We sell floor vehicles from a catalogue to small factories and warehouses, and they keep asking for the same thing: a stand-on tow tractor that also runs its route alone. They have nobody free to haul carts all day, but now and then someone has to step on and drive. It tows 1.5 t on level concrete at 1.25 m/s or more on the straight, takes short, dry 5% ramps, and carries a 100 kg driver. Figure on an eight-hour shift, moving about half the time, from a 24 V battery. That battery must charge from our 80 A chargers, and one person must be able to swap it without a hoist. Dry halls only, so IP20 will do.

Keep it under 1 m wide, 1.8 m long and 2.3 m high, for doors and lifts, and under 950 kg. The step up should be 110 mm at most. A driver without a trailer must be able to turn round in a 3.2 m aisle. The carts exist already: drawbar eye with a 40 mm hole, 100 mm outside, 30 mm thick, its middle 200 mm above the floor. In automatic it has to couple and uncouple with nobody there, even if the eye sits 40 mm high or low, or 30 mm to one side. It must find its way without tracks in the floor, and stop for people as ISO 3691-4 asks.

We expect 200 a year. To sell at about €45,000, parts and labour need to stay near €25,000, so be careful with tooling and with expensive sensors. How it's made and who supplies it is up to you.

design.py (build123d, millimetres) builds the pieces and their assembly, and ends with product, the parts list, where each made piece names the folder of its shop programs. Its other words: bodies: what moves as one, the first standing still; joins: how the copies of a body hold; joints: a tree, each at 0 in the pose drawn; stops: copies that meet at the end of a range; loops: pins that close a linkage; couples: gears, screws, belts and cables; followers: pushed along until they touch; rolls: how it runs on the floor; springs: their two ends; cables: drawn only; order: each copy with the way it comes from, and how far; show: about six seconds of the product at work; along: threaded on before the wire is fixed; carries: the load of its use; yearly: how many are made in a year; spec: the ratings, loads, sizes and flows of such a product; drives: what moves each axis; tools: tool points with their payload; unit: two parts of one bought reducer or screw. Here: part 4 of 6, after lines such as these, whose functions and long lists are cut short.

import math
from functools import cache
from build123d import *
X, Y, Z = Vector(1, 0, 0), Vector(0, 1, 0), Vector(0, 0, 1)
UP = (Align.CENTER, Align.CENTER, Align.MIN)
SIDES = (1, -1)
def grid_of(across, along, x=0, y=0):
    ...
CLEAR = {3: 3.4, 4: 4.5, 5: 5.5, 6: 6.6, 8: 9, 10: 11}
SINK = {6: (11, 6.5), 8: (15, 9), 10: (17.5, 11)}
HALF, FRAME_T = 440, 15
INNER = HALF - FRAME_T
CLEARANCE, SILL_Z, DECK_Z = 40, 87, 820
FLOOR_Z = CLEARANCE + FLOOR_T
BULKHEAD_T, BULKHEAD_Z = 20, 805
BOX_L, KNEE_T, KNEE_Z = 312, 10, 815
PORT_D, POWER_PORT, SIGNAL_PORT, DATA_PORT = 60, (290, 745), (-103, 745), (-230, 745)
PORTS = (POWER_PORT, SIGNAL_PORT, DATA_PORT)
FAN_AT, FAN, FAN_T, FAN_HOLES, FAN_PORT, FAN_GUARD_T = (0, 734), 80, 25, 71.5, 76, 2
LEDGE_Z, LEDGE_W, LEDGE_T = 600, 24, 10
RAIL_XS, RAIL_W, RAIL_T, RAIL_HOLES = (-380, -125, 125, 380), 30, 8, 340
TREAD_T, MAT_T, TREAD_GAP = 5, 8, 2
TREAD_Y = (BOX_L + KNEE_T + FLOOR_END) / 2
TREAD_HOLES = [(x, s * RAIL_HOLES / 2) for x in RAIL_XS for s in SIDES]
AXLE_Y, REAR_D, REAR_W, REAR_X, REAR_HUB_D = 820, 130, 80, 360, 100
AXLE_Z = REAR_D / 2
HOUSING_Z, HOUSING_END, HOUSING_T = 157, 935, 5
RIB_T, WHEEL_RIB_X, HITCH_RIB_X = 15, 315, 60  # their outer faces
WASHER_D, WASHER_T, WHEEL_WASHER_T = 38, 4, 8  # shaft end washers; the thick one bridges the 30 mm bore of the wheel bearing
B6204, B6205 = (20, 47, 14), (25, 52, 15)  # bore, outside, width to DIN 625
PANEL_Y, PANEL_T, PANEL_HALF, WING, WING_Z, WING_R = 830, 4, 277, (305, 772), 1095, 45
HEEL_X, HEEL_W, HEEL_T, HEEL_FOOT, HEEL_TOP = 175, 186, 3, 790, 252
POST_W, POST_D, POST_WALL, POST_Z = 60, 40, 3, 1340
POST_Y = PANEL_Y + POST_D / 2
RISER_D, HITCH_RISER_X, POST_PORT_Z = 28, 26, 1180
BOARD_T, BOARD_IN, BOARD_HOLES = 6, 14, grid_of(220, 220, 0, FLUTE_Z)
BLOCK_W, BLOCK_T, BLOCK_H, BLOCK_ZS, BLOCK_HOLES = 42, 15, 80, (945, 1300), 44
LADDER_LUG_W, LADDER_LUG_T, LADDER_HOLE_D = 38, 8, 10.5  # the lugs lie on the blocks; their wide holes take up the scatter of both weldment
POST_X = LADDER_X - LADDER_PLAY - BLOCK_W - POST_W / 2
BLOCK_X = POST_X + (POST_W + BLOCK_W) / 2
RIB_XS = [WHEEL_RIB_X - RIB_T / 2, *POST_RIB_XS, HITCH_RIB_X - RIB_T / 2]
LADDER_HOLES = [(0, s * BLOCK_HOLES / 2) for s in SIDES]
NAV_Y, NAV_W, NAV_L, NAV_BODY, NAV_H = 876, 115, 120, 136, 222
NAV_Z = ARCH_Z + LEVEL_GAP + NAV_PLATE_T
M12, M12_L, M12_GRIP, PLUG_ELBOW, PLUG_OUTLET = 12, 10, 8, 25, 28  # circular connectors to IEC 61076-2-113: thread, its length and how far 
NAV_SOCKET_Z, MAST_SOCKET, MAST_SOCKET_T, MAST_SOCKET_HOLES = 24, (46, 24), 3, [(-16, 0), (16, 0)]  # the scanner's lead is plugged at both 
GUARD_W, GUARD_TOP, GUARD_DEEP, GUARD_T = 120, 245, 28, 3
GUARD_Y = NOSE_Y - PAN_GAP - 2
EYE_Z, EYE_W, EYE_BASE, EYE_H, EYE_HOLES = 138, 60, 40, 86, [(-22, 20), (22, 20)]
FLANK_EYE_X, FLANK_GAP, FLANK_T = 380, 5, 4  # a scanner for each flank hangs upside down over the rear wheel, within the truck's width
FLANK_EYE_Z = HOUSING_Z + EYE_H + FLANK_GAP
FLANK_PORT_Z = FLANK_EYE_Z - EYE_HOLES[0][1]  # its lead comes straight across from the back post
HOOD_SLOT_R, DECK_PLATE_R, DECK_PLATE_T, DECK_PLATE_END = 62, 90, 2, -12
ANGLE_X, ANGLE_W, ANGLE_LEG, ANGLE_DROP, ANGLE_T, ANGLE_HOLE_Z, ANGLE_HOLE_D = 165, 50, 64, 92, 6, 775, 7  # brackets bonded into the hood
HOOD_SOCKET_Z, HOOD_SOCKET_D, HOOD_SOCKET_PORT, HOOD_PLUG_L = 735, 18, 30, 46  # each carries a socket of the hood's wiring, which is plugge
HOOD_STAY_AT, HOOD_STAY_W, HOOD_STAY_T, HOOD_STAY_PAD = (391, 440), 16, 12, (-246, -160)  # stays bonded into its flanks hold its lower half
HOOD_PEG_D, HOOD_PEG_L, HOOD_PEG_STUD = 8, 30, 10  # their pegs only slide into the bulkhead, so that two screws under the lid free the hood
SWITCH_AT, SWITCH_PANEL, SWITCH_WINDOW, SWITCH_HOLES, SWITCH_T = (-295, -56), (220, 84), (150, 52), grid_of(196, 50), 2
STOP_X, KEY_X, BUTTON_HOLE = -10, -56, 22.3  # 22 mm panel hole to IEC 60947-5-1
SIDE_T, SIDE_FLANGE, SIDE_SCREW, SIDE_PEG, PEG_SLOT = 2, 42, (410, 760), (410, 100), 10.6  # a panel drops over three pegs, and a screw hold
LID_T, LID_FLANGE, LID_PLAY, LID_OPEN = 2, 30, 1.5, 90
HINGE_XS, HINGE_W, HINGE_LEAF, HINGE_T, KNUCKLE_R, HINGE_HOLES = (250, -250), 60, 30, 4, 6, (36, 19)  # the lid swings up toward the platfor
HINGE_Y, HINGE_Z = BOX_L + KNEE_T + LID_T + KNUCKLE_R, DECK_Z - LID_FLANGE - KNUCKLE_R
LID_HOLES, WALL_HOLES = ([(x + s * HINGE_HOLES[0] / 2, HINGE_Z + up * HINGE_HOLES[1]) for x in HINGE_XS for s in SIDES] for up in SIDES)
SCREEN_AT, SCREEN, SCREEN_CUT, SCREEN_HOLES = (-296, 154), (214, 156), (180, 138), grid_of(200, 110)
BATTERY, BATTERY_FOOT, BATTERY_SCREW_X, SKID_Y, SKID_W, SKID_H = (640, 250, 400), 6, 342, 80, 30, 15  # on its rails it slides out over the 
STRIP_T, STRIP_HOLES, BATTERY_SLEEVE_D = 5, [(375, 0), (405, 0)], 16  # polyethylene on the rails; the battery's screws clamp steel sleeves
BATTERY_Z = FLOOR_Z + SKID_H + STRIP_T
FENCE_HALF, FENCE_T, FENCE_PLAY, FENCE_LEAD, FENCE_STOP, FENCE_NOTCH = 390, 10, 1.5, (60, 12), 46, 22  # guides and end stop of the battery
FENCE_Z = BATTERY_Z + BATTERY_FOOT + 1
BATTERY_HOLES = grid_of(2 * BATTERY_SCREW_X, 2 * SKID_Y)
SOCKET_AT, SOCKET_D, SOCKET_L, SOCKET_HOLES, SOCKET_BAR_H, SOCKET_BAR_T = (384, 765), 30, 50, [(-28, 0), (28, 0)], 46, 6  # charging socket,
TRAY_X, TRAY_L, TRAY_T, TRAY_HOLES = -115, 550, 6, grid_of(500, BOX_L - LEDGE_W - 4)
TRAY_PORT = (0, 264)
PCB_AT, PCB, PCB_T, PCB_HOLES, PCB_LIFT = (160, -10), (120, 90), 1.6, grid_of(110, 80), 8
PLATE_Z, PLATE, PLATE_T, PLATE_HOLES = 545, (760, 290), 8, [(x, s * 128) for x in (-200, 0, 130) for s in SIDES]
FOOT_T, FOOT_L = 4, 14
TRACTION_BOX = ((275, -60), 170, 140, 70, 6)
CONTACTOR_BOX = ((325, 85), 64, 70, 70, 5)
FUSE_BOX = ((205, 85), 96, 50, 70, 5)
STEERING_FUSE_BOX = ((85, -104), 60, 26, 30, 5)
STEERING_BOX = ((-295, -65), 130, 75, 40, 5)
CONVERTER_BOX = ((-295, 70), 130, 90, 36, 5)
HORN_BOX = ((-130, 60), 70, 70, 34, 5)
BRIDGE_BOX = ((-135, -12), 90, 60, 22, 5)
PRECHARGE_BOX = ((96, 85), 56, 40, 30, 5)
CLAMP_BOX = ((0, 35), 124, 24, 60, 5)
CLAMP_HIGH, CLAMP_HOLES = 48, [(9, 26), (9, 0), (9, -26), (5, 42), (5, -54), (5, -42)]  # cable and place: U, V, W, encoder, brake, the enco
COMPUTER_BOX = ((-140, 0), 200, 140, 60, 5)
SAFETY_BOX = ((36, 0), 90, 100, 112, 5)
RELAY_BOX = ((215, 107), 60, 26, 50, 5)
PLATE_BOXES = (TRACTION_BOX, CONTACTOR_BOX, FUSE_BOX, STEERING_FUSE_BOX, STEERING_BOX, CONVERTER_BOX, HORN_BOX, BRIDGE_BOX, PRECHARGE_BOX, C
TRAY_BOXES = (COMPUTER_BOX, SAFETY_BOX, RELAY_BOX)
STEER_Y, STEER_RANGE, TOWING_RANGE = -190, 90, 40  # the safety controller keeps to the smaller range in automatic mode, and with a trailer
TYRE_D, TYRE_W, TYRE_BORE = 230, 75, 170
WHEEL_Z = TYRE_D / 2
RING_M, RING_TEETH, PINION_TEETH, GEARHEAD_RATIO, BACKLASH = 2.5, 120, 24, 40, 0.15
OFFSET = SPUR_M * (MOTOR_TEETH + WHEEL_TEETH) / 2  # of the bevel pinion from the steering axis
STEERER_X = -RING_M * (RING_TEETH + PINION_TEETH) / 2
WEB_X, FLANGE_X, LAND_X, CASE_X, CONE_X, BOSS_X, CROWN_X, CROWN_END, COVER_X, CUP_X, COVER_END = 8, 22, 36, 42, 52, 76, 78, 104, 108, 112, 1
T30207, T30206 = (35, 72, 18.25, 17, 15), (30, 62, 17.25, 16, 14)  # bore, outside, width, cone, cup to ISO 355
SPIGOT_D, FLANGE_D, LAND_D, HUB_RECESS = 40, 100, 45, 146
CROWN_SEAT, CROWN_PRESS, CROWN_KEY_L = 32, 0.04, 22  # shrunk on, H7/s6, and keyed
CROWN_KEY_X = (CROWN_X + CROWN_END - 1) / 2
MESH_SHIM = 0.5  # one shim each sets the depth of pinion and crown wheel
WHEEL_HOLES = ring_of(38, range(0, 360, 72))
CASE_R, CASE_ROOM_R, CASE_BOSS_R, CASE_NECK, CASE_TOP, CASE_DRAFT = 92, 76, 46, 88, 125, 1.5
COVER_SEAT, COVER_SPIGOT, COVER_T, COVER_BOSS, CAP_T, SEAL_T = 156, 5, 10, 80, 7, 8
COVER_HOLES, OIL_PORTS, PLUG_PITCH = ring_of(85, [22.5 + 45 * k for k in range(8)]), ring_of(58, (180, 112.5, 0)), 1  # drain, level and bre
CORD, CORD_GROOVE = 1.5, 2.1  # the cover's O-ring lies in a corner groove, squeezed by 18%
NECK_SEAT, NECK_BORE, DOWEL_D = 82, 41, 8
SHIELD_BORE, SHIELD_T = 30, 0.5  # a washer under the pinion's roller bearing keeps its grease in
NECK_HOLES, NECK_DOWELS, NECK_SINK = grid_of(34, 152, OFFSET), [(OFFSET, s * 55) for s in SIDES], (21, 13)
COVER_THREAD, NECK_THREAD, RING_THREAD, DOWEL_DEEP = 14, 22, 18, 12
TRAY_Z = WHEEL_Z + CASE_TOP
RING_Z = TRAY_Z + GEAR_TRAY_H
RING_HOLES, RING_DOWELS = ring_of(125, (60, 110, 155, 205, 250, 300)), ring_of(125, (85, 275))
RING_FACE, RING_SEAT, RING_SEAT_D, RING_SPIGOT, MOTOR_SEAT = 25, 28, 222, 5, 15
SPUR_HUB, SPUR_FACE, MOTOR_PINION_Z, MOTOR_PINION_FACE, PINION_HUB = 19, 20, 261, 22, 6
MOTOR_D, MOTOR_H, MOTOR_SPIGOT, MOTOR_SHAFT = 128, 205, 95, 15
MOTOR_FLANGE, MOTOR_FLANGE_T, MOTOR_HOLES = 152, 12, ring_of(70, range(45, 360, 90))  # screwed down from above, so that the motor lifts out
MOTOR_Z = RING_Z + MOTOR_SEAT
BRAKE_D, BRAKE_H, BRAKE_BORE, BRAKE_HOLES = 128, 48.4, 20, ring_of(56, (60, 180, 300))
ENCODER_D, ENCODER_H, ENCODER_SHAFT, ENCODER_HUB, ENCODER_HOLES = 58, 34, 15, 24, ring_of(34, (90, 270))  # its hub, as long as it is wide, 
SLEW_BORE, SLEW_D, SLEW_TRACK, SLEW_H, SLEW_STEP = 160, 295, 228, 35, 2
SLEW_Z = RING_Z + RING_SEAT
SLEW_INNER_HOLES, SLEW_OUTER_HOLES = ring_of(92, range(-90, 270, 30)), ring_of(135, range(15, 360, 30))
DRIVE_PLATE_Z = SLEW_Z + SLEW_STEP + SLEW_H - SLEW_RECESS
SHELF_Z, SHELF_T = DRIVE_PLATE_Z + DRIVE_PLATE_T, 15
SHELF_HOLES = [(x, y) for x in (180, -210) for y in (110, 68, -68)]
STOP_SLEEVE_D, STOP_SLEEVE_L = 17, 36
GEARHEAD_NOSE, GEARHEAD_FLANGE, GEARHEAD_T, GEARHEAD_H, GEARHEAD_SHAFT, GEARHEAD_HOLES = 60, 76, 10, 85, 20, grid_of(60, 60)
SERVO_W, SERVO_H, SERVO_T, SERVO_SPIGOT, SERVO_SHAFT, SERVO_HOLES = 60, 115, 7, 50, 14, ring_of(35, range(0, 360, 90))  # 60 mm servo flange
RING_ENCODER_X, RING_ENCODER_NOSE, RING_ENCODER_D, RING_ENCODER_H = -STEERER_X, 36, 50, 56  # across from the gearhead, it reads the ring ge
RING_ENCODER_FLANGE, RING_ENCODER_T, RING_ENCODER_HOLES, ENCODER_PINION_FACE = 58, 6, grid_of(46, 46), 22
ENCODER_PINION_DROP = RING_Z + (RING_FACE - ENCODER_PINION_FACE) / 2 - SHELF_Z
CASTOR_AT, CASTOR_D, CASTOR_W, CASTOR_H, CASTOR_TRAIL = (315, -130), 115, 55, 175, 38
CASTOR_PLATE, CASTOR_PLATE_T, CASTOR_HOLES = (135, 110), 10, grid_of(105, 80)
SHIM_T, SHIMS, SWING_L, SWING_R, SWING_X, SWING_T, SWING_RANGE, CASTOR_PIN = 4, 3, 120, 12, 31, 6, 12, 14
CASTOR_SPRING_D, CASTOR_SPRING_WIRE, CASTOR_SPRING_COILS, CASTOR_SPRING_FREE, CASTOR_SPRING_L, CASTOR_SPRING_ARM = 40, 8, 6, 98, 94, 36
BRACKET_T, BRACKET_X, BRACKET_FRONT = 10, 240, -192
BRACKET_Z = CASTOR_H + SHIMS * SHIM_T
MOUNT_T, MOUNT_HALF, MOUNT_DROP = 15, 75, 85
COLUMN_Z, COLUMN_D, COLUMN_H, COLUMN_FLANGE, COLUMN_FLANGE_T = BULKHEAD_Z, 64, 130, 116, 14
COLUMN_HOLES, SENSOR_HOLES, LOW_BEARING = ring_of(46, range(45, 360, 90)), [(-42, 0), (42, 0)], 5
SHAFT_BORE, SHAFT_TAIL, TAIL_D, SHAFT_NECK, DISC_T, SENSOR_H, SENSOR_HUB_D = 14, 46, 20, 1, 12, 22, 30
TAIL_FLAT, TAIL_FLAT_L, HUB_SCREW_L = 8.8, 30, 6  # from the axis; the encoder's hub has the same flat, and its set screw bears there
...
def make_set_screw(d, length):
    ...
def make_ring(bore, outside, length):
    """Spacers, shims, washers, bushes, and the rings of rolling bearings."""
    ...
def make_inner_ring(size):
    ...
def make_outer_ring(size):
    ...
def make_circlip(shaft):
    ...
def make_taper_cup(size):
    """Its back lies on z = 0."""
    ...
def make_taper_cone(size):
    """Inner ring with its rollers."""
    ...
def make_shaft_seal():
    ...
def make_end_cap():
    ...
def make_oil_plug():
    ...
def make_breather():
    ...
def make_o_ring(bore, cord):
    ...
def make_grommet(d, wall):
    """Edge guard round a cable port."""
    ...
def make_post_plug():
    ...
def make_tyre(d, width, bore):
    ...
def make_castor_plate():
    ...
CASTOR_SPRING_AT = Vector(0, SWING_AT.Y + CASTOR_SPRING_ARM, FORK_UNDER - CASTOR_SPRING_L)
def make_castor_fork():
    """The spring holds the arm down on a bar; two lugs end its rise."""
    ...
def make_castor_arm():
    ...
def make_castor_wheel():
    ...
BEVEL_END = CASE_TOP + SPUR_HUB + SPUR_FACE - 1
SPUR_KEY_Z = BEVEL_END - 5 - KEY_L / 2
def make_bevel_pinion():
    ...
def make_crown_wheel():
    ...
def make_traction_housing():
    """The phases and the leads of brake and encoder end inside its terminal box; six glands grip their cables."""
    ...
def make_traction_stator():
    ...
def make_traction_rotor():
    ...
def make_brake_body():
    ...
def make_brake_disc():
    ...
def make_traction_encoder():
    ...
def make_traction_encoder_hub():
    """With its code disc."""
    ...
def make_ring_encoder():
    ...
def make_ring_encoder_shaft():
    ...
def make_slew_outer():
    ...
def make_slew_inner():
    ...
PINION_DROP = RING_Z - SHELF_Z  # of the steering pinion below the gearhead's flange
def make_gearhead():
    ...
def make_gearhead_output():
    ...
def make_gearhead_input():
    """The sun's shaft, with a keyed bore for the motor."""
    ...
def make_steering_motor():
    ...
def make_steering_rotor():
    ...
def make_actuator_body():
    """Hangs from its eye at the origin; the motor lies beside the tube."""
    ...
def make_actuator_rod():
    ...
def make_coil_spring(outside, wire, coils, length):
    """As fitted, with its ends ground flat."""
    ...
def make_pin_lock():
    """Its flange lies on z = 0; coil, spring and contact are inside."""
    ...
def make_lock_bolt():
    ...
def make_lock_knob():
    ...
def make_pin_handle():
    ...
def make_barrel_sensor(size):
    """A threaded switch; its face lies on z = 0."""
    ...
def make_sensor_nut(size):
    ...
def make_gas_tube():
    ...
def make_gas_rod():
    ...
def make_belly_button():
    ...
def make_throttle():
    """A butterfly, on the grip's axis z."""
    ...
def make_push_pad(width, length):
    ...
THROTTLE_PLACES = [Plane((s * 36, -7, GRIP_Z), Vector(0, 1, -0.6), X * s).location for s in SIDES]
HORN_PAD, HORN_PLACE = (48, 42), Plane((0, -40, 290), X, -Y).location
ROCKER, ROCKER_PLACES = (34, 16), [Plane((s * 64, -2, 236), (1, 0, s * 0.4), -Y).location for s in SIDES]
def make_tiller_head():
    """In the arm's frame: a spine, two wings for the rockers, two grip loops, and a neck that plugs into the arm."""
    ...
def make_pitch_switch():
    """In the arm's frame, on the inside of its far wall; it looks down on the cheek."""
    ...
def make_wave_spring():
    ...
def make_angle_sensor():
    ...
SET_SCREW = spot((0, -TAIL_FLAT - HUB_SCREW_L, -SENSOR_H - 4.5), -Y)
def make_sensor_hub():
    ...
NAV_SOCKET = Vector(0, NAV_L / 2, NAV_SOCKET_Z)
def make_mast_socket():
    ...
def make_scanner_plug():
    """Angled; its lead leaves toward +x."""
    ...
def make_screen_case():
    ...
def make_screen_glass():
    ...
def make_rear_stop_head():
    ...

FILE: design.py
# ---------------------------------------------------------------- bought: supply and controllers

BATTERY_PLUG_X, BATTERY_PLUG_H, CHARGE_PLUG_Y, STUD_H = POWER_PORT[0], 40, 76, 12


def make_battery():
    length, width, high = BATTERY
    with BuildPart() as battery:
        with BuildSketch():
            RectangleRounded(length + 84, width - 30, 10)
            holes(BATTERY_SLEEVE_D + 2, BATTERY_HOLES)
        extrude(amount=BATTERY_FOOT)
        with BuildSketch():
            RectangleRounded(length, width, 6)
        extrude(amount=high)
        with Locations((BATTERY_PLUG_X, 0, high), (BATTERY_PLUG_X, CHARGE_PLUG_Y, high)):  # plugs of load and charger
            Box(56, 26, BATTERY_PLUG_H, align=UP)
        with BuildSketch(Plane.XZ):  # lifting eyes
            with Locations(*[(s * 170, high + 14) for s in SIDES]):
                RectangleRounded(60, 50, 18)
                Circle(11, mode=Mode.SUBTRACT)
        extrude(amount=3, both=True)
        with BuildSketch(Plane.XY.offset(high / 2)):  # pull handle
            with Locations((length / 2, 0)):
                RectangleRounded(104, 150, 20)
                RectangleRounded(80, 126, 8, mode=Mode.SUBTRACT)
        extrude(amount=16)
    return battery.part


def make_charging_socket():
    with BuildPart() as socket:
        with BuildSketch():
            RectangleRounded(72, SOCKET_BAR_H - 6, 6)
            holes(CLEAR[5], SOCKET_HOLES)
        extrude(amount=FOOT_T)
        turn([(0, -SOCKET_L), (SOCKET_D, -SOCKET_L, 2), (SOCKET_D, 40, 0.5), (SOCKET_D - 4, 40), (SOCKET_D - 4, 34), (0, 34)])
        with Locations((-6, 0, 34), (6, 0, 34)):
            Hole(3.5, 24)
    return socket.part


def make_hood_socket():
    """Screwed into its bracket at z = 0; its barrel reaches through the bulkhead."""
    with BuildPart() as socket:
        turn([(0, -10), (HOOD_SOCKET_D, -10, 0.5), (HOOD_SOCKET_D, 0), (16, 0), (16, BULKHEAD_T + 8, 0.5), (0, BULKHEAD_T + 8)])
        with BuildSketch():
            RegularPolygon(11, 6, major_radius=False)
        extrude(amount=4)
    return socket.part


def make_hood_peg():
    with BuildPart() as peg:
        turn([(0, -HOOD_PEG_STUD), (6, -HOOD_PEG_STUD, 0.6), (6, 0), (HOOD_PEG_D, 0), (HOOD_PEG_D, HOOD_PEG_L - 10), (2, HOOD_PEG_L), (0, HOOD_PEG_L)])
    return peg.part


def hinge_leaf(up, thick):
    """A leaf of the lid's hinge, about its pin x, without its knuckles."""
    with BuildPart() as leaf:
        with BuildSketch(Plane.XZ.offset(KNUCKLE_R - HINGE_T)):
            with Locations((0, up * (HINGE_LEAF + KNUCKLE_R + 0.2) / 2)):
                RectangleRounded(HINGE_W, HINGE_LEAF - KNUCKLE_R - 0.2, 2)
        extrude(amount=thick)
    return leaf.part


def make_lid_hinge():
    """The leaf on the wall, with the pin, and two lugs that stop the open lid."""
    face = HINGE_T - KNUCKLE_R
    with BuildPart() as hinge:
        add(hinge_leaf(-1, HINGE_T + LID_T))
        with BuildSketch(Plane.YZ.offset(HINGE_W / 4 + 0.1)):
            Circle(KNUCKLE_R)
            Polygon((-KNUCKLE_R - LID_T, 0), (-KNUCKLE_R - LID_T, -10), (face, -10), (2 * KNUCKLE_R, face), (2 * KNUCKLE_R, -face), (0, -face), align=None)
        extrude(amount=HINGE_W / 4 - 0.1)
        mirror(about=Plane.YZ)
        with Locations(spot((0, 0, 0), X)):
            Cylinder(KNUCKLE_R / 2, HINGE_W / 2 + 1)
        with Locations(*[spot((s * HINGE_HOLES[0] / 2, face, -HINGE_HOLES[1]), Y) for s in SIDES]):
            Hole(CLEAR[5] / 2)
    return hinge.part


def make_lid_leaf():
    with BuildPart() as leaf:
        add(hinge_leaf(1, HINGE_T))
        with BuildSketch(Plane.YZ):
            Circle(KNUCKLE_R)
            with Locations((-KNUCKLE_R, 0)):
                Rectangle(HINGE_T, 10, align=Align.MIN)
            Circle(KNUCKLE_R / 2, mode=Mode.SUBTRACT)
        extrude(amount=HINGE_W / 4, both=True)
        with Locations(*[spot((s * HINGE_HOLES[0] / 2, 0, HINGE_HOLES[1]), Y) for s in SIDES]):
            Hole(2.5)
    return leaf.part


def make_hood_plug():
    with BuildPart() as plug:
        turn([(16, 0), (21, 0, 0.5), (21, 16), (19, 16), (19, HOOD_PLUG_L, 1), (0, HOOD_PLUG_L), (0, 8), (16, 8)])
    return plug.part


def make_cable_clamp():
    """A split block that grips the six cables of the steered motor."""
    with BuildPart() as clamp:
        add(make_box(CLAMP_BOX))
        for d, x in CLAMP_HOLES:
            with Locations(spot((x, 0, CLAMP_HIGH), Y)):
                Cylinder(d / 2, CLAMP_BOX[2], mode=Mode.SUBTRACT)
    return clamp.part


def make_box(box, studs=(), fins=0):
    """A bought controller, relay or module on two feet, with its terminal studs or cooling fins."""
    _, length, width, high, d = box
    with BuildPart() as unit:
        with BuildSketch():
            RectangleRounded(length + 2 * FOOT_L, width, 4)
            holes(CLEAR[d], box_holes(box, placed=False))
        extrude(amount=FOOT_T)
        with BuildSketch():
            RectangleRounded(length, width, 5)
        extrude(amount=high)
        chamfer(unit.faces().sort_by(Axis.Z)[-1].edges(), 2)
        if studs:
            with Locations(*[(x, y, high) for x, y in studs]):
                Cylinder(8, STUD_H, align=UP)
        if fins:
            with Locations((0, 0, high)):
                with GridLocations((length - 16) / fins, 1, fins, 1):
                    Box(0.55 * (length - 16) / fins, width, 16, mode=Mode.SUBTRACT)
    return unit.part


TRACTION_STUDS = [(x, 40) for x in (-60, -30, 0, 30, 60)]  # U, V, W, minus, plus
CONTACTOR_STUDS, FUSE_STUDS = [(-16, 0), (16, 0)], [(-32, 0), (32, 0)]


def make_fan():
    with BuildPart() as fan:
        with BuildSketch():
            RectangleRounded(FAN, FAN, 4)
            holes(FAN_PORT, [(0, 0)])
            Circle(17)
            with PolarLocations(FAN / 4 + 6, 4):
                Rectangle(FAN / 3, 4)
            holes(CLEAR[4], grid_of(FAN_HOLES, FAN_HOLES))
        extrude(amount=FAN_T)
    return fan.part


def make_fan_guard():
    with BuildPart() as guard:
        with BuildSketch():
            RectangleRounded(FAN, FAN, 4)
            with GridLocations(7, 1, 9, 1):
                Rectangle(5.4, FAN - 16, mode=Mode.SUBTRACT)
            holes(CLEAR[4], grid_of(FAN_HOLES, FAN_HOLES))
        extrude(amount=FAN_GUARD_T)
    return guard.part


# ---------------------------------------------------------------- places


def pattern(place, points, z=0):
    return [place * Pos(x, y, z) for x, y in points]


FLIP = Rot(180, 0, 0)
STEER = Pos(0, STEER_Y, 0)
WHEEL = STEER * Plane((0, 0, WHEEL_Z), Z, X).location
BEVEL = STEER * Pos(OFFSET, 0, WHEEL_Z)
MOTOR = STEER * Pos(0, 0, MOTOR_Z)
MESHED = Rot(0, 0, 180)  # turns a gap of the motor pinion toward its wheel
BRAKE = MOTOR * Pos(0, 0, MOTOR_H)
GEARHEAD = STEER * Pos(STEERER_X, 0, SHELF_Z)
SERVO = GEARHEAD * Pos(0, 0, GEARHEAD_H)
PINION = GEARHEAD * Rot(0, 0, 180 / PINION_TEETH)
RING_ENCODER = STEER * Pos(RING_ENCODER_X, 0, SHELF_Z)
ENCODER_AXLE = RING_ENCODER * Rot(0, 0, 180 / PINION_TEETH)
INNER_TAPER, OUTER_TAPER = WHEEL * Pos(0, 0, CONE_X + T30207[2]) * FLIP, WHEEL * Pos(0, 0, CUP_X)
NECK_BEARINGS = [BEVEL * Pos(0, 0, z) for z in (NECK_SEAT, CASE_TOP - B6204[2])]
DOWELS = pattern(STEER, NECK_DOWELS, TRAY_Z - DOWEL_DEEP) + pattern(STEER, RING_DOWELS, RING_Z - DOWEL_DEEP)
NECK_SCREWS = pattern(STEER, NECK_HOLES, RING_Z - NECK_SINK[1])
WHEEL_END = OUTER_TAPER * Pos(0, 0, T30206[2])
SLEW_SEAT = SLEW_Z + SLEW_H - 1 - SINK[10][1]
REAR = [spot((s * REAR_X, AXLE_Y, AXLE_Z), X * s) for s in SIDES]
REAR_BEARINGS = [place * Pos(0, 0, z) for place in REAR for z in (-REAR_W / 2, REAR_W / 2 - B6204[2])]
AXLE_ENDS = [place * Pos(0, 0, AXLE_TAIL - 2) * FLIP for place in REAR]
SHAFT_ENDS = [BEVEL * Pos(0, 0, BEVEL_END + 1), PINION * Pos(0, 0, PINION_DROP) * FLIP, *AXLE_ENDS]

CASTORS = [Pos(s * CASTOR_AT[0], CASTOR_AT[1], CASTOR_H) for s in SIDES]
COLUMN_PLACE = Pos(0, STEER_Y, COLUMN_Z)
COLUMN_BEARINGS = [COLUMN_PLACE * Pos(0, 0, z) for z in (LOW_BEARING, TOP_BEARING - B6205[2])]
PIVOT = Vector(0, STEER_Y, PIVOT_Z)
GAS_FOOT, GAS_HEAD = PIVOT + Vector(0, *GAS_LOW), (ARM_PLACE * Pos(0, 0, GAS_HIGH)).position
GAS_WAY = (GAS_FOOT - GAS_HEAD).normalized()
ARM_WAY = Z.rotate(Axis.X, -TILT)
PLATE_PLACE = Plane((0, -BULKHEAD_T, PLATE_Z), X, -Y).location
TRAY_PLACE = Pos(TRAY_X, BOX_L / 2, LEDGE_Z)
BATTERY_PLACE = Pos(0, BOX_L / 2, BATTERY_Z)
STRIPS = [BATTERY_PLACE * Pos(0, s * SKID_Y) for s in SIDES]
SOCKET_PLACE = Plane((SOCKET_AT[0] + SOCKET_BAR_T, BOX_L / 2, SOCKET_AT[1]), Y, X).location
FAN_PLACE = Plane((FAN_AT[0], 0, FAN_AT[1]), X, Y).location
SCREEN_PLACE = Pos(*SCREEN_AT, DECK_Z)
NAV = Pos(0, NAV_Y, NAV_Z)
MAST_SOCKET_PLACE = Plane((POST_X, POST_Y + POST_D / 2, POST_PORT_Z), X, Y).location
SCANNER_PLUGS = [MAST_SOCKET_PLACE * Pos(0, 0, MAST_SOCKET_T + M12_L - M12_GRIP), NAV * Plane(NAV_SOCKET + Y * (M12_L - M12_GRIP), -Z, Y).location]
HINGES = [Pos(x, HINGE_Y, HINGE_Z) for x in HINGE_XS]
LADDER_LUGS = [Pos(s * BLOCK_X, POST_Y + BLOCK_T / 2, z) * Rot(0, 90 - 90 * s, 0) for s in SIDES for z in BLOCK_ZS]
LADDER_SCREWS = [place * spot((x, LADDER_LUG_T, z), Y) for place in LADDER_LUGS for x, z in LADDER_HOLES]
EYE = Pos(0, GUARD_Y - GUARD_T, EYE_Z)
STOP, KEY_SWITCH = (SWITCH_PLACE * Pos(x, 0, SWITCH_T) for x in (STOP_X, KEY_X))
TREAD_Z = FLOOR_Z + RAIL_T + TREAD_T
TOW = Pos(0, PIN_Y, PIN_SEAT)
JAWS = [Pos(0, PIN_Y, DRAW_Z) * Rot(0, a, 0) * Pos(0, 0, JAW_GAP / 2) for a in (180, 0)]
ACTUATOR_BOLT = spot((LUG_W / 2, PIN_Y, ACTUATOR_Z), X)
LOCK = Plane((LOCK_X, PIN_Y, LOCK_Z), -Z, X).location
REAR_STOP = Plane((0, HITCH_FACE, REAR_STOP_Z), X, Y).location
REAR_PLATE_PLACE = Plane((0, HOUSING_END, REAR_PLATE_Z), -X, Y).location
EYES = [EYE, Pos(0, HOUSING_END + REAR_PLATE_T, REAR_EYE_Z) * Rot(0, 0, 180), *[Plane((s * FLANK_EYE_X, POST_Y, FLANK_EYE_Z), Y * -s, -Z).location for s in SIDES]]


def on_plate(box):
    return PLATE_PLACE * Pos(*box[0], PLATE_T)


def on_tray(box):
    return TRAY_PLACE * Pos(*box[0], TRAY_T)


def box_screws(boxes, place, top):
    return [p for box in boxes for p in pattern(place, box_holes(box), top + FOOT_T)]


CONTROLLER_SCREWS = box_screws(PLATE_BOXES[:1], PLATE_PLACE, PLATE_T)
MODULE_SCREWS = box_screws(PLATE_BOXES[1:], PLATE_PLACE, PLATE_T)
COMPUTER_SCREWS = box_screws(TRAY_BOXES, TRAY_PLACE, TRAY_T)
PANELS = [Pos(0, BOX_L / 2, 0) * Rot(0, 0, a) for a in (0, 180)]
PANEL_SCREWS = [place * spot((SIDE_SCREW[0], SIDE_T - BOX_L / 2, SIDE_SCREW[1]), Y) for place in PANELS]
PANEL_PEGS = [spot((x, y, z), Y * way) for y, way in ((0, 1), (BOX_L, -1)) for x, z in (*both_sides([SIDE_PEG]), (-way * SIDE_SCREW[0], SIDE_SCREW[1]))]
HOOD_SCREWS = [spot((s * ANGLE_X, 0, ANGLE_HOLE_Z), Y) for s in SIDES]
HOOD_PEGS = [spot((x, -BULKHEAD_T, z), Y) for x, z in both_sides([HOOD_STAY_AT])]
HOOD_SOCKETS = [spot((s * ANGLE_X, -BULKHEAD_T, HOOD_SOCKET_Z), Y) for s in SIDES]
OIL_PLUGS = pattern(WHEEL, OIL_PORTS, COVER_X + COVER_T + 1)
CORD_IN = CORD_GROOVE * (1 - math.sqrt(0.5))  # from the corner groove's sides to its middle

if __name__ == "__main__":
    assembly = Compound(children=[
        Pos(0, 0, CLEARANCE) * make_floor_plate(),  # Floor plate-1
        Location() * make_bulkhead(),  # Bulkhead-1
        *[Pos(x, 0, 0) * make_side_frame() for x in (INNER, -HALF)],  # Side frame
        Pos(0, BOX_L + KNEE_T, 0) * make_knee_wall(),  # Knee wall-1
        Location() * make_skirt(),  # Skirt-1
        STEER * Pos(0, 0, SHELF_Z) * make_drive_shelf(),  # Drive shelf-1
        *[place * Pos(0, 0, SHIMS * SHIM_T + BRACKET_T / 2) * Rot(0, a, 0) * make_castor_bracket() for place, a in zip(CASTORS, (0, 180))],  # Castor bracket
        *[Pos(s * CASTOR_AT[0], -BULKHEAD_T, BRACKET_Z + BRACKET_T) * make_gusset() for s in SIDES],  # Gusset
        *[Pos(s * (MOUNT_HALF - 13), -BULKHEAD_T, COLUMN_Z - MOUNT_T) * Rot(0, 180, 0) * make_gusset() for s in SIDES],  # Gusset
        COLUMN_PLACE * make_tiller_mount(),  # Tiller mount-1
        *[place * make_hood_tab() for place in TAB_PLACES],  # Hood tab
        *[Pos(0, BOX_L / 2 + s * SKID_Y, FLOOR_Z) * make_battery_rail() for s in SIDES],  # Battery rail
        *[Pos(0, y, FENCE_Z + FENCE_T / 2) * Rot(a, 0, 0) * make_battery_fence() for y, a in ((0, 0), (BOX_L, 180))],  # Battery fence
        *[place * make_slide_strip() for place in STRIPS],  # Slide strip
        *[p * make_flat_screw(6, 16) for place in STRIPS for p in pattern(place, STRIP_HOLES, -0.5)],  # Strip screw with thread lock
        SOCKET_PLACE * Pos(0, 0, -SOCKET_BAR_T) * make_socket_bar(),  # Socket bar-1
        *[Pos(TRAY_X, y, LEDGE_Z) * Rot(0, 0, a) * make_tray_ledge() for y, a in ((0, 0), (BOX_L, 180))],  # Tray ledge
        *[Pos(x, TREAD_Y, FLOOR_Z) * make_tread_rail() for x in RAIL_XS],  # Tread rail
        Location() * make_axle_housing(),  # Axle housing-1
        *[Pos(s * x, 0, 0) * make_axle_rib() for x in RIB_XS for s in SIDES],  # Axle rib
        Location() * make_back_panel(),  # Back panel-1
        *[Pos(s * HEEL_X, HEEL_FOOT, HOUSING_Z) * Rot(math.degrees(math.atan2(HEEL_RISE, HEEL_RUN)), 0, 0) * make_heel_plate() for s in SIDES],  # Heel plate
        *[Pos(s * POST_X, POST_Y, HOUSING_Z) * make_back_post() for s in SIDES],  # Back post
        *[Pos(s * POST_X, POST_Y, POST_Z) * make_post_plug() for s in SIDES],  # Post plug
        *[Pos(s * BLOCK_X, POST_Y, z) * make_ladder_block() for s in SIDES for z in BLOCK_ZS],  # Ladder block
        *[Pos(s * FLANK_EYE_X, POST_Y, HOUSING_Z) * Rot(0, 0, 90 - 90 * s) * make_flank_bracket() for s in SIDES],  # Flank bracket
        *[spot((s * (POST_X + POST_W / 2), POST_Y, FLANK_PORT_Z), X * -s) * make_grommet(HITCH_PORT_D, POST_WALL) for s in SIDES],  # Post grommet
        Pos(0, HITCH_Y, 0) * make_hitch_plate(),  # Hitch plate-1
        *[Pos(s * STAY_X, PANEL_Y, HOUSING_Z) * make_hitch_stay() for s in SIDES],  # Hitch stay
        *[place * make_hitch_jaw() for place in JAWS],  # Hitch jaw
        *[wing_place(s) * make_hitch_wing() for s in SIDES],  # Hitch wing
        Pos(0, PIN_Y, GUIDE_Z) * make_pin_guide(),  # Pin guide-1
        *[Pos(0, PIN_Y, GUIDE_Z + z) * make_ring(PIN_D, *GUIDE_BUSH) for z in (0, GUIDE_BUSH[1])],  # Pin bush
        Pos(0, PIN_Y, ACTUATOR_Z) * make_actuator_lug(),  # Actuator lug-1
        *[spot((s * LUG_SCREW_X, HITCH_FACE + LUG_FOOT, ACTUATOR_Z), Y) * make_cap_screw(8, 35) for s in SIDES],  # Lug screw with thread lock
        TOW * make_tow_pin(),  # Tow pin-1
        TOW * Pos(0, 0, PIN_FLOOR) * make_coil_spring(PIN_SPRING_D, PIN_SPRING_WIRE, PIN_SPRING_COILS, PIN_SPRING_L),  # Pin spring-1
        TOW * spot((0, PIN_HEAD_D / 2, HANDLE_Z), Y) * make_pin_handle(),  # Pin handle with thread lock-1
        Pos(0, PIN_Y, ACTUATOR_Z) * make_actuator_body(),  # Hitch actuator-1
        TOW * Pos(0, 0, PIN_EYE) * make_actuator_rod(),  # Hitch actuator rod-1
        TOW * Plane((ROD_PIN_L / 2, 0, PIN_EYE), Y, X).location * make_spring_pin(ROD_PIN, ROD_PIN_L),  # Rod cross pin-1
        ACTUATOR_BOLT * make_cap_screw(6, 45),  # Actuator bolt-1
        ACTUATOR_BOLT * Pos(0, 0, -LUG_W) * FLIP * make_lock_nut(6),  # Actuator nut-1
        LOCK * make_lock_plate(),  # Lock plate-1
        LOCK * make_pin_lock(),  # Pin lock-1
        LOCK * make_lock_bolt(),  # Pin lock bolt-1
        LOCK * Pos(0, 0, LOCK_TAIL) * make_lock_knob(),  # Lock knob with thread lock-1
        *[place * make_cap_screw(5, 12) for place in pattern(LOCK, LOCK_HOLES, FOOT_T)],  # Lock screw with thread lock
        spot((0, *EYE_SENSOR[2:]), Y) * make_barrel_sensor(EYE_SENSOR),  # Drawbar sensor-1
        spot((0, HITCH_Y, EYE_SENSOR[3]), -Y) * make_sensor_nut(EYE_SENSOR),  # Drawbar sensor nut-1
        spot((0, *PIN_SENSOR[2:]), Y) * make_barrel_sensor(PIN_SENSOR),  # Pin sensor-1
        spot((0, HITCH_FACE, PIN_SENSOR[3]), Y) * make_sensor_nut(PIN_SENSOR),  # Pin sensor nut-1
        Pos(0, HITCH_Y + SHROUD_DEEP, SHROUD_Z) * make_hitch_shroud(),  # Hitch shroud-1
        *[spot((s * (HITCH_W / 2 + SHROUD_T), HITCH_Y + HITCH_T / 2, z), X * s) * make_button_screw(6, 10) for s in SIDES for z in SHROUD_SCREW_ZS],  # Shroud screw with thread lock
        REAR_STOP * make_box(REAR_STOP_BOX),  # Rear stop box-1
        REAR_STOP * Pos(0, 0, REAR_STOP_BOX[3]) * make_rear_stop_head(),  # Rear stop button-1
        *[place * make_cap_screw(6, 16) for place in pattern(REAR_STOP, box_holes(REAR_STOP_BOX), FOOT_T)],  # Rear stop screw with nylon patch
        REAR_PLATE_PLACE * make_rear_scanner_plate(),  # Rear scanner plate-1
        *[place * make_button_screw(5, 10) for place in pattern(REAR_PLATE_PLACE, REAR_PLATE_HOLES, REAR_PLATE_T)],  # Rear plate screw with thread lock
        Location() * make_rear_skid(),  # Rear skid-1
        *[spot((x, HOUSING_END + SKID_T, z), Y) * make_cap_screw(8, 16) for x, z in SKID_HOLES],  # Skid screw with thread lock
        *[place * make_rear_hub() for place in REAR],  # Rear hub
        *[place * make_tyre(REAR_D, REAR_W, REAR_HUB_D) for place in REAR],  # Rear tyre
        *[place * make_rear_axle() for place in REAR],  # Rear axle
        *[place * make_inner_ring(B6204) for place in REAR_BEARINGS],  # Rear bearing inner ring
        *[place * make_outer_ring(B6204) for place in REAR_BEARINGS],  # Rear bearing outer ring
        *[place * Pos(0, 0, B6204[2] - REAR_W / 2) * make_sleeve(HUB_SLEEVE) for place in REAR],  # Hub sleeve
        *[place * Pos(0, 0, WHEEL_RIB_X - REAR_X) * make_sleeve(AXLE_COLLAR) for place in REAR],  # Axle collar
        *[place * make_end_washer(WASHER_T) for place in SHAFT_ENDS],  # End washer
        *[place * Pos(0, 0, WASHER_T) * make_cap_screw(8, 20) for place in SHAFT_ENDS],  # End screw with thread lock
        *[place * Pos(0, 0, k * SHIM_T) * make_castor_shim() for place in CASTORS for k in range(SHIMS)],  # Castor shim
        *[place * make_castor_plate() for place in CASTORS],  # Castor plate
        *[place * make_castor_fork() for place in CASTORS],  # Castor fork
        *[place * make_castor_arm() for place in CASTORS],  # Castor arm
        *[place * Pos(CASTOR_SPRING_AT) * make_coil_spring(CASTOR_SPRING_D, CASTOR_SPRING_WIRE, CASTOR_SPRING_COILS, CASTOR_SPRING_L) for place in CASTORS],  # Castor spring
        *[place * make_castor_wheel() for place in CASTORS],  # Castor wheel
        *[p * FLIP * make_cap_screw(8, 30) for place in CASTORS for p in pattern(place, CASTOR_HOLES, -CASTOR_PLATE_T)],  # Castor screw
        STEER * Pos(0, 0, WHEEL_Z) * make_gear_case(),  # Gear case-1
        WHEEL * make_case_cover(),  # Case cover-1
        *[place * make_cap_screw(6, 20) for place in pattern(WHEEL, COVER_HOLES, COVER_X + COVER_T)],  # Case screw
        WHEEL * Pos(0, 0, COVER_X - CORD_IN) * make_o_ring(COVER_SEAT - 1, CORD),  # Case O-ring-1
        *[place * FLIP * make_ring(10.2, 14, 1) for place in OIL_PLUGS],  # Plug sealing ring
        *[place * make_oil_plug() for place in OIL_PLUGS[:2]],  # Oil plug
        OIL_PLUGS[2] * make_breather(),  # Breather plug-1
        WHEEL * Pos(0, 0, COVER_END - CAP_T) * make_end_cap(),  # End cap-1
        WHEEL * Pos(0, 0, CASE_X) * make_shaft_seal(),  # Shaft seal-1
        INNER_TAPER * make_taper_cup(T30207),  # Inner wheel bearing cup-1
        INNER_TAPER * make_taper_cone(T30207),  # Inner wheel bearing cone-1
        OUTER_TAPER * make_taper_cup(T30206),  # Outer wheel bearing cup-1
        OUTER_TAPER * make_taper_cone(T30206),  # Outer wheel bearing cone-1
        WHEEL * make_wheel_shaft(),  # Wheel shaft-1
        WHEEL * Pos(0, 0, CONE_X - MESH_SHIM) * make_ring(T30207[0] + 0.1, LAND_D, MESH_SHIM),  # Crown shim-1
        WHEEL * Pos(0, 0, OFFSET) * make_crown_wheel(),  # Crown wheel-1
        WHEEL * key_place(CROWN_SEAT, CROWN_KEY_X) * make_key(CROWN_SEAT, CROWN_KEY_L),  # Crown key-1
        WHEEL * Pos(0, 0, CROWN_END) * make_sleeve(SETTING_SLEEVE),  # Setting sleeve-1
        WHEEL_END * make_end_washer(WHEEL_WASHER_T),  # Wheel shaft washer-1
        WHEEL_END * Pos(0, 0, WHEEL_WASHER_T) * make_cap_screw(8, 25),  # Wheel shaft screw with thread lock-1
        WHEEL * make_drive_hub(),  # Drive hub-1
        WHEEL * make_tyre(TYRE_D, TYRE_W, TYRE_BORE),  # Drive tyre-1
        *[place * FLIP * make_cap_screw(10, 25) for place in pattern(WHEEL, WHEEL_HOLES, WEB_X)],  # Wheel screw
        BEVEL * make_bevel_pinion(),  # Bevel pinion-1
        NECK_BEARINGS[0] * FLIP * make_ring(B6204[0] + 0.1, 28, MESH_SHIM),  # Pinion shim-1
        NECK_BEARINGS[0] * FLIP * make_ring(SHIELD_BORE, B6204[1] - 0.2, SHIELD_T),  # Grease shield-1
        NECK_BEARINGS[0] * make_inner_ring(B6204),  # Pinion roller bearing inner ring-1
        NECK_BEARINGS[0] * make_outer_ring(B6204),  # Pinion roller bearing outer ring-1
        NECK_BEARINGS[1] * make_inner_ring(B6204),  # Pinion bearing inner ring-1
        NECK_BEARINGS[1] * make_outer_ring(B6204),  # Pinion bearing outer ring-1
        BEVEL * Pos(0, 0, NECK_SEAT + B6204[2]) * make_sleeve(PINION_SLEEVE),  # Pinion sleeve-1
        BEVEL * Pos(0, 0, NECK_SEAT + B6204[2]) * make_sleeve(OUTER_PINION_SLEEVE),  # Outer pinion sleeve-1
        BEVEL * key_place(B6204[0], SPUR_KEY_Z) * make_key(B6204[0]),  # Spur key-1
        BEVEL * Pos(0, 0, CASE_TOP) * make_spur_wheel(),  # Spur wheel-1
        STEER * Pos(0, 0, TRAY_Z) * make_gear_tray(),  # Gear tray-1
        *[place * make_dowel(DOWEL_D, 20) for place in DOWELS[::2]],  # Drive dowel
        *[place * make_diamond_pin() for place in DOWELS[1::2]],  # Diamond pin
        *[place * make_ring(*M10_WASHER) for place in NECK_SCREWS],  # Neck washer
        *[place * Pos(0, 0, M10_WASHER[2]) * make_cap_screw(10, 60) for place in NECK_SCREWS],  # Neck screw with thread lock
        STEER * Pos(0, 0, RING_Z) * make_steering_ring(),  # Steering ring gear-1
        *[place * make_cap_screw(8, 30) for place in pattern(STEER, RING_HOLES, RING_Z + RING_FACE - SINK[8][1])],  # Ring screw
        MOTOR * make_traction_housing(),  # Traction motor housing-1
        MOTOR * make_traction_stator(),  # Traction stator-1
        MOTOR * MESHED * make_traction_rotor(),  # Traction rotor-1
        *[place * make_cap_screw(6, 25) for place in pattern(MOTOR, MOTOR_HOLES, MOTOR_FLANGE_T)],  # Motor screw with thread lock
        STEER * Pos(0, 0, MOTOR_PINION_Z) * MESHED * make_motor_pinion(),  # Motor pinion-1
        STEER * Pos(0, 0, MOTOR_PINION_Z) * make_circlip(MOTOR_SHAFT),  # Pinion circlip-1
        BRAKE * make_brake_body(),  # Brake body-1
        BRAKE * MESHED * make_brake_disc(),  # Brake disc-1
        *[place * make_cap_screw(6, 60) for place in pattern(BRAKE, BRAKE_HOLES, BRAKE_H)],  # Brake screw
        BRAKE * Pos(0, 0, BRAKE_H) * make_traction_encoder(),  # Traction encoder-1
        BRAKE * Pos(0, 0, BRAKE_H) * MESHED * make_traction_encoder_hub(),  # Traction encoder hub-1
        *[place * make_cap_screw(4, 10) for place in pattern(BRAKE, ENCODER_HOLES, BRAKE_H + 3)],  # Encoder screw with thread lock
        STEER * Pos(0, 0, SLEW_Z) * make_slew_inner(),  # Slewing bearing inner ring-1
        STEER * Pos(0, 0, SLEW_Z + SLEW_STEP) * make_slew_outer(),  # Slewing bearing outer ring-1
        *[place * make_cap_screw(10, 40) for place in pattern(STEER, SLEW_INNER_HOLES[1:], SLEW_SEAT)],  # Inner slew screw
        STEER * Pos(*SLEW_INNER_HOLES[0], SLEW_SEAT) * make_sleeve(STOP_SLEEVE),  # Steering stop sleeve-1
        STEER * Pos(*SLEW_INNER_HOLES[0], SLEW_SEAT + STOP_SLEEVE_L) * make_cap_screw(10, 80),  # Steering stop screw-1
        *[place * make_cap_screw(10, 40) for place in pattern(STEER, SLEW_OUTER_HOLES, SHELF_Z)],  # Outer slew screw
        STEER * Pos(0, 0, DRIVE_PLATE_Z) * make_drive_plate(),  # Drive plate-1
        *[place * make_cap_screw(10, 35) for place in pattern(STEER, SHELF_HOLES, SHELF_Z + SHELF_T)],  # Shelf screw with thread lock
        GEARHEAD * make_gearhead(),  # Steering gearhead-1
        PINION * make_gearhead_output(),  # Steering output shaft-1
        GEARHEAD * make_gearhead_input(),  # Steering input shaft-1
        SERVO * make_steering_motor(),  # Steering motor-1
        SERVO * make_steering_rotor(),  # Steering rotor-1
        *[place * make_cap_screw(4, 14) for place in pattern(SERVO, SERVO_HOLES, SERVO_T)],  # Servo screw
        *[place * make_cap_screw(6, 20) for place in pattern(GEARHEAD, GEARHEAD_HOLES, GEARHEAD_T)],  # Gearhead screw
        PINION * Pos(0, 0, PINION_DROP) * make_steering_pinion(),  # Steering pinion-1
        RING_ENCODER * make_ring_encoder(),  # Ring encoder-1
        ENCODER_AXLE * make_ring_encoder_shaft(),  # Ring encoder shaft-1
        ENCODER_AXLE * Pos(0, 0, ENCODER_PINION_DROP) * make_encoder_pinion(),  # Encoder pinion-1
        ENCODER_AXLE * Pos(0, 0, ENCODER_PINION_DROP) * make_circlip(ENCODER_SHAFT),  # Pinion circlip-2
        *[place * make_cap_screw(5, 16) for place in pattern(RING_ENCODER, RING_ENCODER_HOLES, RING_ENCODER_T)],  # Ring encoder screw with thread lock
        COLUMN_PLACE * make_tiller_column(),  # Tiller column-1

        COLUMN_PLACE * Pos(0, 0, COLUMN_FLANGE_T) * make_deck_plate(),  # Deck plate-1
        *[place * make_button_screw(8, 30) for place in pattern(COLUMN_PLACE, COLUMN_HOLES, COLUMN_FLANGE_T + DECK_PLATE_T)],  # Column screw
        *[place * make_inner_ring(B6205) for place in COLUMN_BEARINGS],  # Tiller bearing inner ring
        *[place * make_outer_ring(B6205) for place in COLUMN_BEARINGS],  # Tiller bearing outer ring
        COLUMN_PLACE * make_tiller_shaft(),  # Tiller shaft-1
        *[COLUMN_PLACE * Pos(0, 0, TOP_BEARING + z) * make_ring(*LINING) for z in (0, LINING[2] + WAVE_GAP)],  # Tiller friction washer
        COLUMN_PLACE * Pos(0, 0, TOP_BEARING + LINING[2]) * make_wave_spring(),  # Tiller wave spring-1
        COLUMN_PLACE * Pos(0, 0, LOW_BEARING) * make_circlip(B6205[0]),  # Tiller circlip-1
        COLUMN_PLACE * Pos(0, 0, LEVER_Z) * make_tiller_stop_lever(),  # Tiller stop lever-1
        COLUMN_PLACE * Pos(0, 0, LEVER_Z) * make_circlip(TAIL_D),  # Lever circlip-1
        COLUMN_PLACE * Pos(0, 0, -MOUNT_T) * make_angle_sensor(),  # Tiller encoder-1
        COLUMN_PLACE * Pos(0, 0, -MOUNT_T) * make_sensor_hub(),  # Tiller encoder hub-1
        COLUMN_PLACE * Pos(0, 0, -MOUNT_T) * SET_SCREW * make_set_screw(4, HUB_SCREW_L),  # Hub set screw with thread lock-1
        *[place * FLIP * make_cap_screw(4, 10) for place in pattern(COLUMN_PLACE, SENSOR_HOLES, -MOUNT_T - 3)],  # Tiller encoder screw with thread lock
        *[Pos(PIVOT + X * s * (CHEEK_X - CHEEK_T / 2)) * make_tiller_cheek() for s in SIDES],  # Tiller cheek
        *[spot(PIVOT + X * s * CHEEK_X, -X * s) * make_ring(PIVOT_D + 0.06, BUSH_D, CHEEK_T) for s in SIDES],  # Pitch bush
        ARM_PLACE * make_tiller_arm(),  # Tiller arm-1
        ARM_PLACE * Pos(0, ARM_REAR, ARM_BACK_Z) * make_arm_back(),  # Arm back-1
        ARM_PLACE * make_pitch_switch(),  # Pitch switch-1
        *[ARM_PLACE * spot((-ARM_W / 2, PITCH_SWITCH_AT[0], z), -X) * make_button_screw(3, 10) for z in PITCH_SWITCH_ZS],  # Pitch switch screw with thread lock
        spot(PIVOT - X * ARM_W / 2, X) * make_dowel(PIVOT_D, ARM_W),  # Pitch pin-1
        Plane(GAS_HEAD, X, GAS_WAY).location * make_gas_tube(),  # Gas spring tube-1
        Plane(GAS_FOOT, X, -GAS_WAY).location * make_gas_rod(),  # Gas spring rod-1
        spot(GAS_FOOT - X * 25, X) * make_dowel(GAS_PIN, 50),  # Lower spring pin-1
        spot(GAS_HEAD - X * ARM_W / 2, X) * make_dowel(GAS_PIN, ARM_W),  # Upper spring pin-1
        *[spot(GAS_FOOT + X * s * 3.2, X * s) * make_ring(6.2, 10, 14) for s in SIDES],  # Lower spring spacer
        *[spot(GAS_HEAD + X * s * 3.5, X * s) * make_ring(6.2, 10, 22) for s in SIDES],  # Upper spring spacer
        ARM_PLACE * make_tiller_head(),  # Tiller head-1
        ARM_PLACE * make_belly_button(),  # Belly button-1
        *[ARM_PLACE * place * make_throttle() for place in THROTTLE_PLACES],  # Throttle butterfly
        ARM_PLACE * HORN_PLACE * make_push_pad(*HORN_PAD),  # Horn button-1
        *[ARM_PLACE * place * make_push_pad(*ROCKER) for place in ROCKER_PLACES],  # Hitch rocker
        *[ARM_PLACE * spot((x, ARM_FRONT, z), -Y) * make_button_screw(5, 16) for x, z in HEAD_HOLES],  # Head screw with thread lock
        PLATE_PLACE * make_electrical_plate(),  # Electrical plate-1
        *[place * make_cap_screw(8, 20) for place in pattern(PLATE_PLACE, PLATE_HOLES, PLATE_T)],  # Plate screw
        on_plate(TRACTION_BOX) * make_box(TRACTION_BOX, TRACTION_STUDS),  # Traction controller-1
        on_plate(CONTACTOR_BOX) * make_box(CONTACTOR_BOX, CONTACTOR_STUDS),  # Main contactor-1
        on_plate(FUSE_BOX) * make_box(FUSE_BOX, FUSE_STUDS),  # Fuse holder-1
        on_plate(STEERING_FUSE_BOX) * make_box(STEERING_FUSE_BOX),  # Steering fuse holder-1
        on_plate(STEERING_BOX) * make_box(STEERING_BOX),  # Steering controller-1
        on_plate(CONVERTER_BOX) * make_box(CONVERTER_BOX, fins=12),  # DC converter-1
        on_plate(HORN_BOX) * make_box(HORN_BOX),  # Horn-1
        on_plate(BRIDGE_BOX) * make_box(BRIDGE_BOX),  # Wireless bridge-1
        on_plate(PRECHARGE_BOX) * make_box(PRECHARGE_BOX),  # Precharge module-1
        on_plate(CLAMP_BOX) * make_cable_clamp(),  # Cable clamp-1
        *[place * make_cap_screw(6, 10) for place in CONTROLLER_SCREWS],  # Controller screw with thread lock
        *[place * make_cap_screw(5, 10) for place in MODULE_SCREWS],  # Module screw with nylon patch
        *[spot((x, 0, z), -Y) * make_grommet(PORT_D, BULKHEAD_T) for x, z in PORTS],  # Port grommet
        *[Pos(x, POST_Y, HOUSING_Z - HOUSING_T) * make_grommet(RISER_D, HOUSING_T) for x in (POST_X, HITCH_RISER_X)],  # Riser grommet
        Pos(*TRAY_PORT, LEDGE_Z + TRAY_T) * FLIP * make_grommet(RISER_D, HOUSING_T),  # Riser grommet-3
        Pos(-POST_X, POST_Y, HOUSING_Z - HOUSING_T) * make_grommet(RISER_D, HOUSING_T),  # Riser grommet-4
        MAST_SOCKET_PLACE * make_mast_socket(),  # Mast socket-1
        *[place * make_button_screw(4, 10) for place in pattern(MAST_SOCKET_PLACE, MAST_SOCKET_HOLES, MAST_SOCKET_T)],  # Mast socket screw with thread lock
        *[place * make_scanner_plug() for place in SCANNER_PLUGS],  # Scanner plug
        *[spot((x, HITCH_Y, z), Y) * make_grommet(HITCH_PORT_D, HITCH_T) for x, z in (HITCH_PORT, LOCK_PORT)],  # Hitch grommet
        BATTERY_PLACE * make_battery(),  # Battery-1
        *[place * make_ring(WIDE_WASHER[0], BATTERY_SLEEVE_D, STRIP_T + BATTERY_FOOT) for place in pattern(BATTERY_PLACE, BATTERY_HOLES, -STRIP_T)],  # Battery sleeve
        *[place * make_ring(*WIDE_WASHER) for place in pattern(BATTERY_PLACE, BATTERY_HOLES, BATTERY_FOOT)],  # Battery washer
        *[place * make_cap_screw(10, 25) for place in pattern(BATTERY_PLACE, BATTERY_HOLES, BATTERY_FOOT + WIDE_WASHER[2])],  # Battery screw with thread lock
        SOCKET_PLACE * make_charging_socket(),  # Charging socket-1
        *[place * make_cap_screw(5, 10) for place in pattern(SOCKET_PLACE, SOCKET_HOLES, FOOT_T)],  # Socket screw with thread lock
        TRAY_PLACE * make_control_tray(),  # Control tray-1
        *[place * make_cap_screw(6, 16) for place in pattern(TRAY_PLACE, TRAY_HOLES, TRAY_T)],  # Tray screw
        on_tray(COMPUTER_BOX) * make_box(COMPUTER_BOX, fins=18),  # Navigation computer-1
        on_tray(SAFETY_BOX) * make_box(SAFETY_BOX),  # Safety controller-1
        on_tray(RELAY_BOX) * make_box(RELAY_BOX),  # Hitch safety relay-1
        *[place * make_cap_screw(5, 10) for place in COMPUTER_SCREWS],  # Computer screw with thread lock
        TRAY_PLACE * Pos(*PCB_AT, TRAY_T + PCB_LIFT) * make_io_board(),  # IO board-1
        *[place * make_ring(3.2, 6, PCB_LIFT) for place in pattern(TRAY_PLACE, moved(PCB_HOLES, PCB_AT), TRAY_T)],  # Board spacer
        *[place * make_cap_screw(3, 16) for place in pattern(TRAY_PLACE, moved(PCB_HOLES, PCB_AT), TRAY_T + PCB_LIFT + PCB_T)],  # Board screw
        FAN_PLACE * make_fan(),  # Fan-1
        FAN_PLACE * Pos(0, 0, FAN_T) * make_fan_guard(),  # Fan guard-1
        *[place * make_cap_screw(4, 35) for place in pattern(FAN_PLACE, grid_of(FAN_HOLES, FAN_HOLES), FAN_T + FAN_GUARD_T)],  # Fan screw
        *[place * make_cap_screw(6, 10) for place in PANEL_PEGS],  # Panel peg screw with thread lock
        *[place * make_side_panel() for place in PANELS],  # Side panel
        *[place * make_button_screw(6, 10) for place in PANEL_SCREWS],  # Panel screw with thread lock
        Location() * make_battery_lid(),  # Battery lid-1
        *[place * make_lid_hinge() for place in HINGES],  # Lid hinge
        *[place * make_lid_leaf() for place in HINGES],  # Lid hinge leaf
        *[spot((x, BOX_L + KNEE_T, z), -Y) * make_button_screw(5, 8) for x, z in LID_HOLES],  # Lid screw with thread lock
        *[spot((x, BOX_L + KNEE_T + LID_T + HINGE_T, z), Y) * make_button_screw(5, 16) for x, z in WALL_HOLES],  # Hinge screw with thread lock
        SCREEN_PLACE * make_screen_case(),  # Touch screen-1
        SCREEN_PLACE * make_screen_glass(),  # Touch screen glass-1
        *[place * FLIP * make_cap_screw(4, 8) for place in pattern(SCREEN_PLACE, SCREEN_HOLES, -LID_T)],  # Screen screw
        Pos(0, TREAD_Y, TREAD_Z) * make_tread_plate(),  # Tread plate-1
        *[place * make_flat_screw(6, 12) for place in pattern(Pos(0, TREAD_Y, TREAD_Z), TREAD_HOLES)],  # Tread screw with thread lock
        Pos(0, TREAD_Y, TREAD_Z) * make_floor_mat(),  # Floor mat-1
        Pos(0, PANEL_Y - PANEL_T, 0) * make_cushion_board(),  # Cushion board-1
        Pos(0, PANEL_Y - PANEL_T - BOARD_T, 0) * make_cushion(),  # Back cushion-1
        *[spot((x, PANEL_Y, z), Y) * make_button_screw(6, 10) for x, z in BOARD_HOLES],  # Cushion screw with thread lock
